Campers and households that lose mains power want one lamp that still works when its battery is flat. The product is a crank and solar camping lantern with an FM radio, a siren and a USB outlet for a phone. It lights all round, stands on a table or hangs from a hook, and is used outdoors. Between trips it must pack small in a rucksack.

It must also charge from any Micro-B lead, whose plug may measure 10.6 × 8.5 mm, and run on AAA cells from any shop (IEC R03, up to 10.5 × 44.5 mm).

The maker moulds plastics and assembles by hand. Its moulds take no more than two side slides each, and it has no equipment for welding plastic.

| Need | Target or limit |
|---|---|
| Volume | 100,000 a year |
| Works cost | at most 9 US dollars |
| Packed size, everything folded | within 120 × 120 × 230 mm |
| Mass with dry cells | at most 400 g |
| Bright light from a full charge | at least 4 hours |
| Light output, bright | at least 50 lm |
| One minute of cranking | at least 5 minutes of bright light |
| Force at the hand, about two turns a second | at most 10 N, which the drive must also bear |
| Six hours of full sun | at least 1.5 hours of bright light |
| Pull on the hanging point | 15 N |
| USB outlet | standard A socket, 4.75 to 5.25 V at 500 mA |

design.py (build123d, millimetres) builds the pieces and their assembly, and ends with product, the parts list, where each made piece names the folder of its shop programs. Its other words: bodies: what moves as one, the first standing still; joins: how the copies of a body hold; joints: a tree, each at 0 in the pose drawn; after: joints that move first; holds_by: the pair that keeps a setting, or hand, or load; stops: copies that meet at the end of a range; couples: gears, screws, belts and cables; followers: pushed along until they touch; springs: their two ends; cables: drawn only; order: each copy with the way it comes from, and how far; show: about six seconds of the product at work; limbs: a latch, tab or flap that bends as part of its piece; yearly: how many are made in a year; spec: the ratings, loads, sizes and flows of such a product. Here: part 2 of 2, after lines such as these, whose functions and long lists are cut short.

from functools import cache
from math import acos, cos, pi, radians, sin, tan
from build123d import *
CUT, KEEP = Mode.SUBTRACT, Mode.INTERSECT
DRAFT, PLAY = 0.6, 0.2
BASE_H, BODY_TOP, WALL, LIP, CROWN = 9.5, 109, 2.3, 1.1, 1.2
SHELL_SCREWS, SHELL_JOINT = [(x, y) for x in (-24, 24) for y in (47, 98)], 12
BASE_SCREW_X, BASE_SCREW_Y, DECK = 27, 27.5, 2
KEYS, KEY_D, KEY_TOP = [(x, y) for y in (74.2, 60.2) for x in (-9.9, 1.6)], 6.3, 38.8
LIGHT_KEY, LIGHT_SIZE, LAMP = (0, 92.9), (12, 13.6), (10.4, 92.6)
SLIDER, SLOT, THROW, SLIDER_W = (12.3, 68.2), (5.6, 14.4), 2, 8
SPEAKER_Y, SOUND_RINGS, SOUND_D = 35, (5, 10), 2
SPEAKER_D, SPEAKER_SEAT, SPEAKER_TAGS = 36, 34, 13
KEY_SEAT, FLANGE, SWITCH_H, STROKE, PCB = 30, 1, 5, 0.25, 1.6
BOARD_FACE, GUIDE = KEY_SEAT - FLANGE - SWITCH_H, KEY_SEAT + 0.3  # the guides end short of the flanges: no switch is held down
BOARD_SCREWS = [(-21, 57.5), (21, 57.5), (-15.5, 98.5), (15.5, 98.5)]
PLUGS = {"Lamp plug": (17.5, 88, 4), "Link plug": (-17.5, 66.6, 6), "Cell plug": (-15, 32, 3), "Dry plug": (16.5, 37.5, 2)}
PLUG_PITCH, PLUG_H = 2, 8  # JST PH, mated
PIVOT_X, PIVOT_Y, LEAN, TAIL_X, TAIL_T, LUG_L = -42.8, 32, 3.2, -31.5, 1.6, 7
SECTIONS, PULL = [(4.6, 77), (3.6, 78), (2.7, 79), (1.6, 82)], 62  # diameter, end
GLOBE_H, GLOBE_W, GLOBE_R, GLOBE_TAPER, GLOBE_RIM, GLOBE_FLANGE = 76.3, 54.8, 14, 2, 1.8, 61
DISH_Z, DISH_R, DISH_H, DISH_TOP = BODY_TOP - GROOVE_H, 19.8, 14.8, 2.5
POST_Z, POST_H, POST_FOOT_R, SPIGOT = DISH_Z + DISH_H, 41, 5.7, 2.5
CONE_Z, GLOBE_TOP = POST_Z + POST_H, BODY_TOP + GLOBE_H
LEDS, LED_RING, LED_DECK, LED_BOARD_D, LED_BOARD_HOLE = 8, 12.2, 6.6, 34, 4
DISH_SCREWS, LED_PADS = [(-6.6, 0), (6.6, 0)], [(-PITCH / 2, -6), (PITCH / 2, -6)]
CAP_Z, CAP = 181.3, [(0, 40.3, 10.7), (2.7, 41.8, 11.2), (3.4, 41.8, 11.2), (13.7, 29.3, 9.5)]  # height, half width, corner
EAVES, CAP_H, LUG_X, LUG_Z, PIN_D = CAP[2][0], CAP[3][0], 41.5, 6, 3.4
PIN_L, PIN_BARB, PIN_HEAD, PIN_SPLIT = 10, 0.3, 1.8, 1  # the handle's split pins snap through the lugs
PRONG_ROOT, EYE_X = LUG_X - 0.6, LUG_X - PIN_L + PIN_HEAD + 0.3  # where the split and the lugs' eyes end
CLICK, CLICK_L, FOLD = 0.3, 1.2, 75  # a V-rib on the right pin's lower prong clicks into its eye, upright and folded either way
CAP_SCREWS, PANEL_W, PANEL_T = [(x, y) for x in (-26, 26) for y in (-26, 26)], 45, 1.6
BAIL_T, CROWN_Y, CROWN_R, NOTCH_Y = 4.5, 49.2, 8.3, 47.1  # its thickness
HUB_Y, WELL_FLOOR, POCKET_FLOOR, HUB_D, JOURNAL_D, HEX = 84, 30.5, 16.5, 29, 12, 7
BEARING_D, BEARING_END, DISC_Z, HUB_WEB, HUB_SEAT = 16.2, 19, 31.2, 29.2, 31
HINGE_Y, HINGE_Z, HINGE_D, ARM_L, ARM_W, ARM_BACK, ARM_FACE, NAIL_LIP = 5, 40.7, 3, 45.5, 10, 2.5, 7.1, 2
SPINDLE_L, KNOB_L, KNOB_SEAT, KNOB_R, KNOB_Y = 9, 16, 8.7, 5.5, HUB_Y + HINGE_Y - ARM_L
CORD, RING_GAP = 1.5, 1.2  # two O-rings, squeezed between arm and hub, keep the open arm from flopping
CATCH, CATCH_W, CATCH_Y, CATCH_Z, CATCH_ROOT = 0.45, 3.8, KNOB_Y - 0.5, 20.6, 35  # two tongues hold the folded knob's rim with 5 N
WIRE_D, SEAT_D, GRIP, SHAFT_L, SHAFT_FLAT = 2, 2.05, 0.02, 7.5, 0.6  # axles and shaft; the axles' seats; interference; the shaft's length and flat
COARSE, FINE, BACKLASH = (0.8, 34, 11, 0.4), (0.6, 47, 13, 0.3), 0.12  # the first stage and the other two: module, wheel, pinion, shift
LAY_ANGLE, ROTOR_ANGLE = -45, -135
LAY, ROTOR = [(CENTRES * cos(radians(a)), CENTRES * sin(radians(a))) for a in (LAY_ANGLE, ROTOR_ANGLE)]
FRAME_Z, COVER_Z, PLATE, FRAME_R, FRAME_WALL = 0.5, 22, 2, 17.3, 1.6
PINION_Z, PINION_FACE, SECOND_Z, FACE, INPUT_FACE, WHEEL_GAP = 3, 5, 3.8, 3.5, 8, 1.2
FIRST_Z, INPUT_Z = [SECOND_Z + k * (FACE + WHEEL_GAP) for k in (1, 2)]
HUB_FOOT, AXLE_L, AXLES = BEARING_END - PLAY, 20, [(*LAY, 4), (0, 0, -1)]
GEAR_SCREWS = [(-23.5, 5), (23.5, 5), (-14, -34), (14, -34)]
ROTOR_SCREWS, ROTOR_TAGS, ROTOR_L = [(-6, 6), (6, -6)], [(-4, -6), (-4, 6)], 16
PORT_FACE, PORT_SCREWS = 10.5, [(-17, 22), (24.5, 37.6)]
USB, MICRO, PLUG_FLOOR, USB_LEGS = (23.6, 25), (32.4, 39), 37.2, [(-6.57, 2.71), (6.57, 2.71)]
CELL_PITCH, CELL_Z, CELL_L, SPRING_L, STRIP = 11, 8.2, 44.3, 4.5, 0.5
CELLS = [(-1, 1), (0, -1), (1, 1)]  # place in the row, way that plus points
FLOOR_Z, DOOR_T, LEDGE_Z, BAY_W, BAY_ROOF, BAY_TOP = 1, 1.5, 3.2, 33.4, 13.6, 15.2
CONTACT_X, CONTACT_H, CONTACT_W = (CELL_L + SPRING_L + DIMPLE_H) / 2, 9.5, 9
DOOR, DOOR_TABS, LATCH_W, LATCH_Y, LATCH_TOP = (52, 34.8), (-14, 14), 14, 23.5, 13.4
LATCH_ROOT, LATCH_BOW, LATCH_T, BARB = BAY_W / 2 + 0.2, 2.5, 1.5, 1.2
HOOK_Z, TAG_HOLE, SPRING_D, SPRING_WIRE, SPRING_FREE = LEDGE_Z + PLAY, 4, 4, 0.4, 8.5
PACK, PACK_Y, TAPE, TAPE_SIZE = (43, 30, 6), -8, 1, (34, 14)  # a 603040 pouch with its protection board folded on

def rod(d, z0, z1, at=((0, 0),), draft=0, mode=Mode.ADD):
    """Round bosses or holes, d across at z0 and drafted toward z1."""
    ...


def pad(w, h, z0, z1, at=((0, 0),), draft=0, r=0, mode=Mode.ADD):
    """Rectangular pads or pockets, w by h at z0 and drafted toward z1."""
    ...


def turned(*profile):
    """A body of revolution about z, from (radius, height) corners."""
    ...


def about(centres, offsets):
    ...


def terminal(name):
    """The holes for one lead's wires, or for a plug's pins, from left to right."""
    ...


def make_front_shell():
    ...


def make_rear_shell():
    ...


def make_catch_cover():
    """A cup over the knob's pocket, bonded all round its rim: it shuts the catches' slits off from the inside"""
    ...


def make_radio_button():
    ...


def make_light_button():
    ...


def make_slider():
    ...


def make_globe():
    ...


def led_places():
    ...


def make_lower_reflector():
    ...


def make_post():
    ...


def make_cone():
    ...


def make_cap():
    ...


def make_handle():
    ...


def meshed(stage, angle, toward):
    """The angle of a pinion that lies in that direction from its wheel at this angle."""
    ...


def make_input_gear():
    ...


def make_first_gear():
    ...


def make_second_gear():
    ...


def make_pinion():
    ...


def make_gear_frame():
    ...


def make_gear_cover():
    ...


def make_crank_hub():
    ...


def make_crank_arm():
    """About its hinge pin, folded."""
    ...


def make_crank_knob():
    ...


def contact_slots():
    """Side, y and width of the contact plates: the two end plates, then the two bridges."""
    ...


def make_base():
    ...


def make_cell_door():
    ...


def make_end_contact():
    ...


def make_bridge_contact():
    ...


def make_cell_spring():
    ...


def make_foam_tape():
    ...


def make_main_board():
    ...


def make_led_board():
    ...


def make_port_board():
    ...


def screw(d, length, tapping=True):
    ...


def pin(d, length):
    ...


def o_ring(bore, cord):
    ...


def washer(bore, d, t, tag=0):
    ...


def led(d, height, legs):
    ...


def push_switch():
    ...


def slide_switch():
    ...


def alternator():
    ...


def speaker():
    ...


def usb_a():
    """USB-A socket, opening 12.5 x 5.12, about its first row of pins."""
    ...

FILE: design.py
def usb_micro():
    """USB Micro-B socket, opening 6.9 x 1.85."""
    with BuildPart() as p:
        pad(7.5, 5.2, 0, 2.5, [(0, 1)])
        pad(6.9, 3.6, 0.3, 2.15, [(0, 1.8)], mode=CUT)
        pad(5, 2.8, 1.3, 1.9, [(0, 1.4)])
    return p.part

def plug(name):
    """A JST PH header with its plug pushed home, about the middle of its pins."""
    x, _, count = PLUGS[name]
    with BuildPart() as p:
        pad(count * PLUG_PITCH + 1.9, 4.5, 0, 6, [(0, -0.55)])
        pad(count * PLUG_PITCH + 1.8, 3.4, 6, PLUG_H)
        rod(0.5, 0, -PCB - 1.8, [(u - x, 0) for u, _ in terminal(name)])
    return p.part


def antenna_foot():
    """About the knuckle, z along its screw."""
    reach = TAIL_X - PIVOT_X
    with BuildPart() as p:
        with BuildSketch(), Locations((reach / 2, 0)):
            SlotCenterToCenter(reach, 4.6)
        extrude(amount=TAIL_T / 2, both=True)
        with BuildSketch(Plane.YZ.offset(2.9)):
            Circle(2.5)
        extrude(amount=3.3)
        rod(1.65, -1, 1, mode=CUT)
        rod(2.7, -1, 1, [(reach, 0)], mode=CUT)
    return p.part


def antenna_section(k):
    """Along z from the knuckle: a tube with a swaged lip and a collar at its foot; the last is the rod with its button."""
    d, end = SECTIONS[k]
    r, foot = d / 2, end - PULL - 4 - 3 * (k == 3)
    with BuildPart() as p:
        if k == 3:
            turned((0, foot), (SECTIONS[2][0] / 2 - 0.22, foot), (SECTIONS[2][0] / 2 - 0.22, foot + 2), (r, foot + 2),
                   (r, end - 3), (2.2, end - 1.9), (2.2, end - 0.9), (1.2, end), (0, end))
        else:
            lip, collar = SECTIONS[k + 1][0] / 2 + 0.02, SECTIONS[k - 1][0] / 2 - 0.22
            mouth = [(r, end - 1), (lip + 0.2, end), (lip, end), (lip, end - 1), (r - 0.2, end - 1)]
            if k:
                turned((collar, foot), (collar, foot + 2), (r, foot + 2), *mouth, (r - 0.2, foot))
            else:
                turned((0, 0), (r, 0), *mouth, (r - 0.2, foot), (0, foot))
                with Locations((0, 0, 3.2), (0, 0, 5.6), (0, 0, 8.6)):
                    Torus(r + 0.2, 0.5, mode=CUT)
                Sphere(r + 0.15)
                pad(6, TAIL_T + 0.04, -3, 2.5, mode=CUT)
                with BuildSketch(Plane.XZ.offset(-r)):
                    Circle(0.8)
                extrude(amount=d)
                with BuildSketch(Plane.XZ.offset(1.5)):
                    Circle(1.6)
                extrude(amount=1.5)
                pad(4, 1, -0.2, 0.2, [(0, -3)], mode=CUT)
    return p.part


def block(w, h, t, r):
    with BuildPart() as p:
        pad(w, h, 0, t, r=r)
    return p.part


def dry_cell():
    with BuildPart() as p:
        turned((0, 0), (4.75, 0), (5.15, 0.5), (5.15, 42.6), (4.75, 43.1), (1.85, 43.1), (1.85, CELL_L), (0, CELL_L))
    return p.part


if __name__ == "__main__":
    FRONT, REAR, FLIP = Plane.XZ.location, Plane((0, 0, 0), (-1, 0, 0), (0, 1, 0)).location, Rot(180, 0, 0)
    DRIVE, FACE_OF_BOARD, PORTS = REAR * Pos(0, HUB_Y), FRONT * Pos(0, 0, BOARD_FACE), FRONT * Pos(0, 0, -PORT_FACE)
    ARM, LED_BOARD = DRIVE * Pos(0, HINGE_Y, HINGE_Z), Pos(0, 0, DISH_Z + LED_DECK)
    SPINDLE = ARM * Pos(0, -ARM_L, -ARM_FACE) * FLIP
    WHIP = Pos(PIVOT_X, 0, PIVOT_Y) * Rot(0, LEAN, 0)
    first_angle = meshed(COARSE, 0, LAY_ANGLE)
    second_angle = meshed(FINE, first_angle, LAY_ANGLE + 180)
    ROTOR_TURN = Rot(0, 0, meshed(FINE, second_angle, ROTOR_ANGLE))
    plates = [Plane((s * (CONTACT_X + STRIP), y, BAY_ROOF), (0, -s, 0), (-s, 0, 0)).location for s, y, _ in contact_slots()]
    cells = [Plane((-s * CONTACT_X, k * CELL_PITCH, CELL_Z), z_dir=(s, 0, 0)).location for k, s in CELLS]
    big, small, long = screw(2.6, 8), screw(2.2, 6.5), screw(2.2, 9.5)
    switch, plunger = push_switch()
    selector, lever = slide_switch()
    stator, rotor = alternator()
    button, white, axle, spring, cell = make_radio_button(), led(5, 8.6, 3), pin(WIRE_D, AXLE_L), make_cell_spring(), dry_cell()
    end_contact, bridge_contact, face_screw, ring = make_end_contact(), make_bridge_contact(), screw(2, 4, False), o_ring(HINGE_D, CORD)
    assembly = Compound(children=[
        FRONT * make_front_shell(),  # Front shell-1
        REAR * make_rear_shell(),  # Rear shell-1
        REAR * make_catch_cover(),  # Catch cover-1
        Location() * make_base(),  # Base-1
        Location() * make_cell_door(),  # Cell door-1
        Pos(0, 0, BODY_TOP) * make_globe(),  # Globe-1
        Pos(0, 0, DISH_Z) * make_lower_reflector(),  # Lower reflector-1
        Pos(0, 0, POST_Z) * make_post(),  # Post-1
        Pos(0, 0, CONE_Z) * make_cone(),  # Cone reflector-1
        Pos(0, 0, CAP_Z) * make_cap(),  # Cap-1
        Pos(0, 0, CAP_Z + LUG_Z) * FRONT * make_handle(),  # Handle-1
        Pos(0, 0, CAP_Z + CAP_H - PANEL_T) * block(PANEL_W, PANEL_W, PANEL_T, 1),  # Solar panel-1
        LED_BOARD * Pos(0, 0, -PCB) * make_led_board(),  # LED board-1
        *[LED_BOARD * place * white for place in led_places()],  # White LED
        FACE_OF_BOARD * Pos(0, 0, -PCB) * make_main_board(),  # Main board-1
        FRONT * Pos(*LIGHT_KEY, KEY_SEAT) * make_light_button(),  # Light button-1
        *[FRONT * Pos(*key, KEY_SEAT) * button for key in KEYS],  # Radio button
        FRONT * Pos(*SLIDER, KEY_SEAT) * make_slider(),  # Slider-1
        *[FACE_OF_BOARD * Pos(*key) * switch for key in KEYS + [LIGHT_KEY]],  # Push switch
        *[FACE_OF_BOARD * Pos(*key) * plunger for key in KEYS + [LIGHT_KEY]],  # Switch plunger
        FACE_OF_BOARD * Pos(*SLIDER) * selector,  # Slide switch-1
        FACE_OF_BOARD * Pos(*SLIDER) * lever,  # Switch lever-1
        FRONT * Pos(*LAMP, KEY_SEAT + 0.5) * Rot(0, 0, 90) * led(3, 5.2, 9),  # Red LED-1
        FRONT * Pos(0, SPEAKER_Y, SPEAKER_SEAT) * speaker(),  # Speaker-1
        FRONT * Pos(PIVOT_X, PIVOT_Y) * antenna_foot(),  # Antenna foot-1
        WHIP * antenna_section(0),  # Antenna tube-1
        WHIP * antenna_section(1),  # Antenna second tube-1
        WHIP * antenna_section(2),  # Antenna third tube-1
        WHIP * antenna_section(3),  # Antenna rod-1
        FRONT * Pos(TAIL_X, PIVOT_Y, -TAIL_T / 2 - 0.3) * washer(2.7, 5, 0.3, LUG_L),  # Solder lug-1
        DRIVE * make_crank_hub(),  # Crank hub-1
        ARM * make_crank_arm(),  # Crank arm-1
        ARM * Rot(0, 90, 0) * Pos(0, 0, -9) * pin(HINGE_D, 18),  # Hinge pin-1
        *[ARM * Rot(0, way, 0) * Pos(0, 0, (ARM_W + RING_GAP) / 2) * ring for way in (90, -90)],  # Friction ring
        SPINDLE * Pos(0, 0, 0.15) * make_crank_knob(),  # Crank knob-1
        SPINDLE * Pos(0, 0, SPINDLE_L) * washer(3.2, 7, 0.5),  # Knob washer-1
        DRIVE * make_gear_frame(),  # Gear frame-1
        DRIVE * Pos(0, 0, COVER_Z) * make_gear_cover(),  # Gear cover-1
        DRIVE * Pos(0, 0, INPUT_Z) * make_input_gear(),  # Input gear-1
        DRIVE * Pos(*LAY, FIRST_Z) * Rot(0, 0, first_angle) * make_first_gear(),  # First gear-1
        DRIVE * Pos(0, 0, SECOND_Z) * Rot(0, 0, second_angle) * make_second_gear(),  # Second gear-1
        DRIVE * Pos(*ROTOR, PINION_Z) * ROTOR_TURN * make_pinion(),  # Pinion-1
        *[DRIVE * Pos(*at) * axle for at in AXLES],  # Axle
        DRIVE * Pos(*ROTOR, FRAME_Z) * stator,  # Alternator-1
        DRIVE * Pos(*ROTOR, FRAME_Z) * ROTOR_TURN * rotor,  # Alternator shaft-1
        PORTS * Pos(0, 0, -PCB) * make_port_board(),  # Port board-1
        PORTS * Pos(*USB) * Rot(0, 0, -90) * usb_a(),  # USB outlet-1

        PORTS * Pos(*MICRO) * Rot(0, 0, -90) * usb_micro(),  # USB inlet-1
        PORTS * Pos(*PLUGS["Cell plug"][:2]) * plug("Cell plug"),  # Cell plug-1
        PORTS * Pos(*PLUGS["Dry plug"][:2]) * plug("Dry plug"),  # Dry plug-1
        FACE_OF_BOARD * Pos(*PLUGS["Lamp plug"][:2], -PCB) * FLIP * plug("Lamp plug"),  # Lamp plug-1
        FACE_OF_BOARD * Pos(*PLUGS["Link plug"][:2], -PCB) * FLIP * plug("Link plug"),  # Link plug-1

        Pos(0, PACK_Y, BAY_TOP) * make_foam_tape(),  # Foam tape-1
        Pos(0, PACK_Y, BAY_TOP + TAPE) * block(*PACK, 1.5),  # Lithium cell-1
        *[place * end_contact for place in plates[:2]],  # End contact
        *[place * bridge_contact for place in plates[2:]],  # Bridge contact
        *[place * spring for place in cells],  # Cell spring
        *[place * Pos(0, 0, SPRING_L) * cell for place in cells],  # Dry cell
        *[REAR * Pos(*at, 2 - SHELL_JOINT) * big for at in SHELL_SCREWS],  # Shell screw
        *[Pos(a * BASE_SCREW_X, b * BASE_SCREW_Y, BASE_H - DECK) * FLIP * big for a in (-1, 1) for b in (-1, 1)],  # Base screw
        *[PORTS * Pos(*at) * big for at in PORT_SCREWS],  # Port screw
        DRIVE * Pos(0, 0, HUB_SEAT) * big,  # Hub screw-1
        SPINDLE * Pos(0, 0, SPINDLE_L + 0.5) * big,  # Knob screw-1
        FRONT * Pos(TAIL_X, PIVOT_Y, -TAIL_T / 2 - 0.3) * FLIP * big,  # Antenna screw-1
        *[FACE_OF_BOARD * Pos(*at, -PCB) * FLIP * small for at in BOARD_SCREWS],  # Board screw
        *[LED_BOARD * Pos(*at, -PCB) * FLIP * small for at in DISH_SCREWS],  # Reflector screw
        *[Pos(*at, GLOBE_TOP - GLOBE_RIM) * FLIP * small for at in CAP_SCREWS],  # Cap screw
        *[DRIVE * Pos(*at, COVER_Z - PLATE) * FLIP * long for at in GEAR_SCREWS],  # Gearbox screw
        *[DRIVE * Pos(*at, FRAME_Z + PLATE) * face_screw for at in about([ROTOR], ROTOR_SCREWS)],  # Alternator screw
    ])


def made(name, material, finish, **more):
    return {name: {"folder": name.lower().replace(" ", "_"), "material": material, "finish": finish, **more}}


def bought(name, what, finish, material, grams, **more):
    return {name: {"bought": what, "finish": finish, "material": material, "grams": grams, **more}}


def copies(name, count):
    return [f"{name}-{k + 1}" for k in range(count)]


def put(names, way=None, travel=30, **more):
    return {"put": [names] if isinstance(names, str) else names, **({"from": way, "travel": travel} if way else {}), **more}


def drive(x, y, z):
    """A point of the crank drive, in the product's frame."""
    return [-x, z, HUB_Y + y]


def on_main(name):
    """Where wires meet the back of the main board, or a plug on it."""
    return [(x, PCB - BOARD_FACE + PLUG_H * (name in PLUGS), z) for x, z in terminal(name)]


def on_ports(name):
    """Where wires meet the face of the port board, or a plug on it."""
    return [(x, PORT_FACE - PLUG_H * (name in PLUGS), z) for x, z in terminal(name)]


def leads(colours, starts, out, ends, back, *via):
    """Wires that leave their starts along out, run side by side through the given points and reach their ends from back along y"""
    wires = []
    for k, (colour, start, end) in enumerate(zip(colours.split(), map(Vector, starts), map(Vector, ends))):
        beside = Vector(k - (len(starts) - 1) / 2, 0, 0)
        points = [start, start + out, *[Vector(v) + beside for v in via], end + (0, back, 0), end]
        ways = [(points[min(i + 1, len(points) - 1)] - points[max(i - 1, 0)]).normalized() for i in range(len(points))]
        wires.append({"d": 0.9, "finish": f"{colour} plastic", "through": [["case", p, w] for p, w in zip(points, ways)]})
    return wires


UP, DOWN, FORE, AFT = [0, 0, 1], [0, 0, -1], [0, -1, 0], [0, 1, 0]
BLACK, WHITE = "#1c1c1e plastic", "#f1f2f8 plastic"
AERIAL, DYNAMO = "telescopic FM antenna, 4 sections, 270 mm, with knuckle", "alternator 5.5 V 2 W, 28 mm"
PUSH, SLIDE = "tactile switch 6 x 6 x 5, 3.5 N", "slide switch DP3T 0.5 A, 2 mm steps with detents"
WHIP_WAY = [sin(radians(LEAN)), 0, cos(radians(LEAN))]
BUTTONS = dict(zip(["volume down", "volume up", "power", "scan", "light"], copies("Radio button", 4) + ["Light button-1"]))
WHIP_PARTS = ["Antenna tube-1", "Antenna second tube-1", "Antenna third tube-1", "Antenna rod-1"]
SPRUNG = dict(zip(copies("Cell spring", 3), ["Bridge contact-2", "Bridge contact-1", "End contact-2"]))
SWITCHES, PLUNGERS = copies("Push switch", 5), copies("Switch plunger", 5)
PORT_PARTS, CATCHES = ["USB outlet-1", "USB inlet-1", "Cell plug-1", "Dry plug-1"], {"left catch": 1, "right catch": -1}

product = {
    "name": "Crank and solar camping lantern with FM radio",
    "yearly": 100000,
    "pieces": {
        **made("Front shell", "ABS", WHITE), **made("Rear shell", "ABS", WHITE), **made("Catch cover", "ABS", WHITE),
        **made("Base", "ABS", BLACK), **made("Cell door", "ABS", BLACK),
        **made("Globe", "PC", "clear"), **made("Lower reflector", "ABS", "chrome"),
        **made("Post", "ABS", "chrome"), **made("Cone reflector", "ABS", "chrome"),
        **made("Cap", "ABS", "#333338 plastic"), **made("Handle", "PC", BLACK),
        **made("Light button", "ABS", BLACK), **made("Radio button", "ABS", BLACK), **made("Slider", "ABS", BLACK),
        **made("Crank hub", "acetal (POM)", BLACK), **made("Crank arm", "PA6-GF30", BLACK), **made("Crank knob", "acetal (POM)", BLACK),
        **made("Gear frame", "ABS", "grey plastic"), **made("Gear cover", "ABS", "grey plastic"),
        **made("Input gear", "PA6", "#e8dcc0 plastic"), **made("First gear", "acetal (POM)", "white plastic"),
        **made("Second gear", "PA6", "#e8dcc0 plastic"), **made("Pinion", "acetal (POM)", "white plastic"),
        **made("End contact", "steel DC01", "nickel"), **made("Bridge contact", "steel DC01", "nickel"),
        **made("Cell spring", "spring steel", "nickel"), **made("Foam tape", "foam", "black foam"),
        **made("Main board", "FR4", "green plastic"), **made("LED board", "FR4", "white plastic"), **made("Port board", "FR4", "green plastic"),
        **bought("Solar panel", "solar panel 5.5 V 35 mA, 45 x 45, epoxy on laminate", "#141c38 plastic", "FR4", 6),
        **bought("White LED", "LED 5 mm white 3 V 20 mA", "clear", "epoxy", 0.3),
        **bought("Red LED", "LED 3 mm red 2 V 20 mA", "#d0141e plastic", "epoxy", 0.1),
        **bought("Push switch", PUSH, BLACK, "PA6", 0.2), **bought("Switch plunger", PUSH, BLACK, "PA6", 0.05),
        **bought("Slide switch", SLIDE, "steel", "steel", 0.6), **bought("Switch lever", SLIDE, BLACK, "acetal (POM)", 0.05),
        **bought("Speaker", "speaker 36 mm 8 ohm 0.5 W", "blackened steel", "steel", 8),
        **bought("Antenna foot", AERIAL, "chrome", "brass", 1.2), **bought("Antenna tube", AERIAL, "chrome", "brass", 3),
        **bought("Antenna second tube", AERIAL, "chrome", "brass", 1.2), **bought("Antenna third tube", AERIAL, "chrome", "brass", 0.9),
        **bought("Antenna rod", AERIAL, "chrome", "brass", 1.4),
        **bought("Solder lug", "solder lug M2.5", "brass", "brass", 0.06),
        **bought("Alternator", DYNAMO, "zinc steel", "steel", 38, threads=[
            {"male": False, "d": 2, "pitch": 0.4, "from": [x, y, 0], "to": [x, y, -3]} for x, y in ROTOR_SCREWS]),
        **bought("Alternator shaft", DYNAMO, "steel", "steel", 0.5),
        **bought("USB outlet", "USB-A socket, right angle", "steel", "steel", 2),
        **bought("USB inlet", "USB Micro-B socket", "steel", "steel", 0.3),
        **bought("Lithium cell", "Li-ion pouch cell 603040, 3.7 V 700 mAh, 1 A discharge, with potted protection circuit and 10k thermistor", "aluminium", "laminate", 15),
        **{name: {"bought": f"JST PH header and plug, {count} pins, 2 A", "finish": "white plastic", "material": "PA6", "grams": 0.1 * count}
           for name, (_, _, count) in PLUGS.items()},
        "Dry cell": {"bought": "CELL AAA"}, "Axle": {"bought": "ISO2338 2x20"},
        **bought("Hinge pin", "grooved pin ISO 8742 3 x 18", "zinc steel", "steel", 1), "Friction ring": {"bought": "ORING 3x1.5"},
        "Knob washer": {"bought": "ISO7089 M3"}, "Alternator screw": {"bought": "ISO7045 M2x4"},  # the M2 screws have a nylon locking patch
        "Gearbox screw": {"bought": "TAPPING 2.2x9.5"},
        **{f"{n} screw": {"bought": "TAPPING 2.6x8"} for n in ("Shell", "Base", "Port", "Hub", "Knob", "Antenna")},
        **{f"{n} screw": {"bought": "TAPPING 2.2x6.5"} for n in ("Board", "Reflector", "Cap")},
    },
    "bodies": {
        "case": ["Rear shell-1"], "handle": ["Handle-1"],
        "hub": ["Crank hub-1", "Input gear-1", "Hub screw-1", *copies("Friction ring", 2)],
        "arm": ["Crank arm-1", "Hinge pin-1", "Knob washer-1", "Knob screw-1"], "knob": ["Crank knob-1"],
        "first gear": ["First gear-1"], "second gear": ["Second gear-1"], "rotor": ["Pinion-1", "Alternator shaft-1"],
        **{f"whip {k}": [part] for k, part in enumerate(WHIP_PARTS)},
        **{name: [BUTTONS[name], stem] for name, stem in zip(BUTTONS, PLUNGERS)},
        "slider": ["Slider-1", "Switch lever-1"],
    },
    "joins": [
        ["Solar panel-1", "Cap-1", "glue"], ["Speaker-1", "Front shell-1", "glue"], ["Catch cover-1", "Rear shell-1", "glue"],
        ["Foam tape-1", "Base-1", "glue"], ["Lithium cell-1", "Foam tape-1", "glue"],  # the tape's own adhesive
        *[[part, "LED board-1", "solder"] for part in copies("White LED", LEDS)],
        *[[part, "Main board-1", "solder"] for part in SWITCHES + ["Slide switch-1", "Red LED-1", "Lamp plug-1", "Link plug-1"]],
        *[[part, "Port board-1", "solder"] for part in PORT_PARTS],
        ["Cell door-1", "Base-1", "snap"], ["Hinge pin-1", "Crank arm-1", "press"],
        ["Handle-1", "Cap-1", "snap"],  # the legs are spread, and the split pins pushed through the lugs, where they turn
        ["Pinion-1", "Alternator shaft-1", "press"],  # a light push fit: the flat drives, and the cover's peg retains
        *[[part, "Base-1", "press"] for part in copies("End contact", 2) + copies("Bridge contact", 2)],
        *[[spring, plate, "solder"] for spring, plate in SPRUNG.items()],
    ],
    "joints": [
        {"name": "handle", "type": "hinge", "on": "case", "moves": "handle", "at": [0, 0, CAP_Z + LUG_Z], "axis": [1, 0, 0],
         "range": [-FOLD, FOLD], "holds_by": ["Handle-1", "Cap-1"]},
        {"name": "crank", "type": "hinge", "on": "case", "moves": "hub", "at": drive(0, 0, WELL_FLOOR), "axis": AFT, "after": {"unfold": 180}, "holds_by": "hand"},
        {"name": "unfold", "type": "hinge", "on": "hub", "moves": "arm", "at": drive(0, HINGE_Y, HINGE_Z), "axis": [1, 0, 0],
         "range": [0, 180], "holds_by": ["Friction ring-1", "Crank arm-1"]},
        {"name": "knob", "type": "hinge", "on": "arm", "moves": "knob", "at": drive(0, HINGE_Y - ARM_L, WELL_FLOOR), "axis": AFT, "after": {"unfold": 180}},
        {"name": "first gear", "type": "hinge", "on": "case", "moves": "first gear", "at": drive(*LAY, FIRST_Z), "axis": AFT},
        {"name": "second gear", "type": "hinge", "on": "case", "moves": "second gear", "at": drive(0, 0, SECOND_Z), "axis": AFT},
        {"name": "rotor", "type": "hinge", "on": "case", "moves": "rotor", "at": drive(*ROTOR, FRAME_Z), "axis": AFT},
        {"name": "antenna", "type": "hinge", "on": "case", "moves": "whip 0", "at": [PIVOT_X, 0, PIVOT_Y], "axis": FORE,
         "range": [-1, 100], "holds_by": ["Antenna foot-1", "Antenna tube-1"]},
        *[{"name": f"pull {k}", "type": "slide", "on": f"whip {k - 1}", "moves": f"whip {k}", "at": [PIVOT_X, 0, PIVOT_Y], "axis": WHIP_WAY,
           "range": [0, PULL], "after": {"antenna": 20}, "holds_by": WHIP_PARTS[k - 1:k + 1]} for k in (1, 2, 3)],
        *[{"name": name, "type": "slide", "on": "case", "moves": name, "at": [x, -KEY_SEAT, z], "axis": AFT, "range": [0, STROKE]}
          for name, (x, z) in zip(BUTTONS, KEYS + [LIGHT_KEY])],
        {"name": "mode", "type": "slide", "on": "case", "moves": "slider", "at": [SLIDER[0], -KEY_SEAT, SLIDER[1]], "axis": UP,
         "range": [-THROW, THROW], "holds_by": ["Slide switch-1", "Switch lever-1"]},
    ],
    "limbs": [
        {"name": "latch", "of": "Cell door-1", "box": [[-LATCH_W, LATCH_ROOT + LATCH_BOW, 0], [LATCH_W, LATCH_Y + BARB + 0.1, LATCH_TOP]],
         "at": [0, LATCH_ROOT + 0.15 + 2 * LATCH_BOW - LATCH_T / 2, LATCH_TOP], "axis": [-1, 0, 0], "range": [0, 8.5]},
        *[{"name": name, "of": "Rear shell-1", "at": [-7.7 * s, CATCH_ROOT, CATCH_Y], "axis": [0, 0, -s], "range": [0, 3.2],
           "box": [[min(4.8 * s, 9.6 * s), CATCH_Y - CATCH_W / 2 - 0.6, POCKET_FLOOR + 1], [max(4.8 * s, 9.6 * s), CATCH_Y + CATCH_W / 2 + 0.6, CATCH_ROOT - 0.2]]}
          for name, s in CATCHES.items()],
        {"name": "prong", "of": "Handle-1", "box": [[LUG_X - PIN_L - 1, -PIN_D, -PIN_D], [PRONG_ROOT, 0, PIN_D]],
         "at": [PRONG_ROOT, 0, CAP_Z + LUG_Z - 1], "axis": AFT, "range": [0, 3]},
    ],
    "followers": [
        *[{"joint": name, "between": [name, "Crank knob-1"], "toward": -1} for name in CATCHES],
        {"joint": "prong", "between": ["prong", "Cap-1"], "toward": -1},
    ],
    "stops": [
        *[{"joint": "handle", "at": end, "between": ["Handle-1", "Cap-1"]} for end in (-FOLD, FOLD)],
        {"joint": "unfold", "at": 180, "between": ["Crank arm-1", "Crank hub-1"]},
        *[{"joint": name, "at": STROKE, "between": [stem, case]} for name, stem, case in zip(BUTTONS, PLUNGERS, SWITCHES)],
        *[{"joint": "mode", "at": end, "between": ["Switch lever-1", "Slide switch-1"]} for end in (-THROW, THROW)],
    ],
    "couples": [
        {"follows": "first gear", "drive": "crank", "ratio": -COARSE[1] / COARSE[2], "between": ["First gear-1", "Input gear-1"]},
        {"follows": "second gear", "drive": "first gear", "ratio": -FINE[1] / FINE[2], "between": ["Second gear-1", "First gear-1"]},
        {"follows": "rotor", "drive": "second gear", "ratio": -FINE[1] / FINE[2], "between": ["Pinion-1", "Second gear-1"]},
    ],
    "springs": [{"copy": f"Cell spring-{k + 2}", "from": ["case", [-s * CONTACT_X, k * CELL_PITCH, CELL_Z]],
                 "to": ["case", [s * (SPRING_L - CONTACT_X), k * CELL_PITCH, CELL_Z]]} for k, s in CELLS],
    "cables": [
        *leads("red black", [(x, 0, CAP_Z + CAP_H - PANEL_T) for x in (-3, 3)], (0, 0, -5), on_main("Lamp plug")[:2], 4,
               (0, 0, CONE_Z + 12), (0, 0, CONE_Z), (0, 0, POST_Z), (0, 0, DISH_Z + 2), (6, -5, 98)),
        *leads("red white", [(x, y, DISH_Z + LED_DECK - PCB) for x, y in LED_PADS], (0, 0, -4), on_main("Lamp plug")[2:], 5, (9, -9, 100)),
        *leads("blue blue", [(x, 3.6 - SPEAKER_SEAT, SPEAKER_Y + SPEAKER_TAGS) for x in (-2.5, 2.5)], (0, 3, 0), on_main("speaker"), 3, (6, -20, 50)),
        *leads("yellow", [(TAIL_X, TAIL_T / 2 + 0.15, PIVOT_Y + LUG_L)], (0, 0, 7), on_main("antenna"), 4, (TAIL_X, -2, 54), (-29, -13, 78)),
        *leads("red black orange green white blue", on_ports("link"), (0, -5, 0), on_main("Link plug"), 4,  # slack to plug in with the shells open
               (-6, -3, 40), (-6, -9, 29), (-6, -20, 31), (-8, -18, 44), (-14, -7, 57)),
        *leads("yellow yellow", [drive(x, y, FRAME_Z - ROTOR_L - 2) for x, y in about([ROTOR], ROTOR_TAGS)], (3, -1, -2), on_ports("crank"), -5,
               (21, -18, 60), (16, -12, 51)),
        # The leads of both batteries have slack to plug in with the base swung aside
        *leads("red black white", [(-PACK[0] / 2, PACK_Y + y, BAY_TOP + TAPE + 3) for y in (2, 0, -2)], (-2, 0, 3), on_ports("Cell plug"), -4,
               (-28, -17, 25), (-26, -27, 29), (-18, -25, 44), (-16, -15, 48), (-15, -10, 36)),
        *leads("red black", [(s * (CONTACT_X + STRIP / 2), y, BAY_ROOF + TAG_HOLE + 1.5) for s, y, _ in contact_slots()[:2]], (0, -3, 6), on_ports("Dry plug"), -4,
               (1, -11, 25), (4, -23, 28), (12, -23, 43), (16, -11, 43)),
    ],
    "order": [  # leads are soldered within each group and plugged in between the groups, the cell's last; they have no steps of their own
        {"group": "gearbox", "steps": [
            put("Gear frame-1"), put(["Alternator-1", "Alternator shaft-1"], FORE), put(copies("Alternator screw", 2), AFT),
            put("Pinion-1", AFT), put(copies("Axle", 2), AFT), put("Second gear-1", AFT), put("First gear-1", AFT),
            put("Input gear-1", AFT), put("Gear cover-1", AFT)]},
        {"group": "crank", "steps": [put("Crank arm-1"), put("Crank knob-1", FORE), put("Knob washer-1", FORE), put("Knob screw-1", FORE)]},
        {"group": "ports", "steps": [put("Port board-1"), put(PORT_PARTS, FORE)]},
        {"group": "radio", "steps": [
            put("Main board-1"), *[put(list(unit), FORE) for unit in zip(SWITCHES, PLUNGERS)],
            put(["Slide switch-1", "Switch lever-1"], FORE), put("Red LED-1", FORE), put(["Lamp plug-1", "Link plug-1"], AFT)]},
        {"group": "front", "steps": [
            put("Front shell-1"), put([*BUTTONS.values(), "Slider-1"], AFT, 50), put("Speaker-1", AFT, 50), put("@radio", AFT, 50),
            put(copies("Board screw", 4), AFT, 50), put(["Antenna foot-1", *WHIP_PARTS], AFT), put("Solder lug-1", AFT), put("Antenna screw-1", AFT)]},
        {"group": "LEDs", "steps": [put("LED board-1"), put(copies("White LED", LEDS), UP)]},
        {"group": "dish", "steps": [put("Lower reflector-1"), put("@LEDs", DOWN), put(copies("Reflector screw", 2), DOWN)]},
        {"group": "roof", "steps": [  # the handle's left pin goes in first; its right leg is sprung out and that pin pushed home
            put("Cap-1"), put("Handle-1", path=[[PIN_L + 1, 0, 0], [0, 0, 30]]), put("Solar panel-1", path=[[0, 0, 10], [0, -70, 0]])]},
        {"group": "lamp", "steps": [
            put("Globe-1"), put("@dish", UP, 90), put("Post-1", UP, 80), put("Cone reflector-1", UP), put("@roof", UP),
            put(copies("Cap screw", 4), DOWN, 90)]},
        *[{"group": f"minus {k}", "steps": [put(plate), put(spring, [s, 0, 0])]} for (k, s), (spring, plate) in zip(CELLS, SPRUNG.items())],
        {"group": "foot", "steps": [
            put("Base-1"), put("End contact-1", DOWN), *[put(f"@minus {k}", DOWN) for k, _ in CELLS],
            put("Foam tape-1", UP), put("Lithium cell-1", UP)]},
        put("Rear shell-1"), put("Catch cover-1", FORE, 60),
        put("@gearbox", FORE, 60), put(copies("Gearbox screw", 4), FORE, 50), put("Crank hub-1", AFT),
        put("Hub screw-1", AFT), put(copies("Friction ring", 2), AFT), put("@crank", AFT),
        put("Hinge pin-1", [1, 0, 0], 50),  # squeezed in flush by pliers that bear on the far cheek
        put("@ports", path=[[-3, 0, 0], [0, -60, 0]]), put(copies("Port screw", 2), FORE, 50),
        put("@lamp", FORE, 80), put("@front", FORE, 60), put(copies("Shell screw", 4), AFT, 60), put("@foot", DOWN),
        put(copies("Base screw", 4), DOWN), put(copies("Dry cell", 3), DOWN),
        put("Cell door-1", DOWN, turn={"at": [0, -DOOR[1] / 2 - PLAY, LEDGE_Z], "axis": [-1, 0, 0], "angle": 25}),
    ],
    "show": [
        {"move": {"unfold": 180, "antenna": 25}, "seconds": 1},
        {"move": {"crank": 720, "pull 1": PULL, "pull 2": PULL, "pull 3": PULL}, "seconds": 2.5, "steady": True},
        {"move": {"light": STROKE}, "seconds": 0.3}, {"light": True, "move": {"light": 0, "mode": THROW}, "seconds": 1},
        {"move": {"handle": 70}, "seconds": 1.2},
    ],

    # Watts and hours are those of the bright lamp on the lithium cell, with radio and siren off
    "spec": {"size": [90, 86, 245], "grams": 363, "volts": 3.7, "watts": 0.5, "run_hours": 5,
             "loads": [{"on": "Handle-1", "newtons": 15, "way": UP, "at": [0, 0, CAP_Z + LUG_Z + NOTCH_Y]}, {"joint": "crank", "newton_metres": 10 * (HINGE_Y + ARM_L) / 1000}]},
}
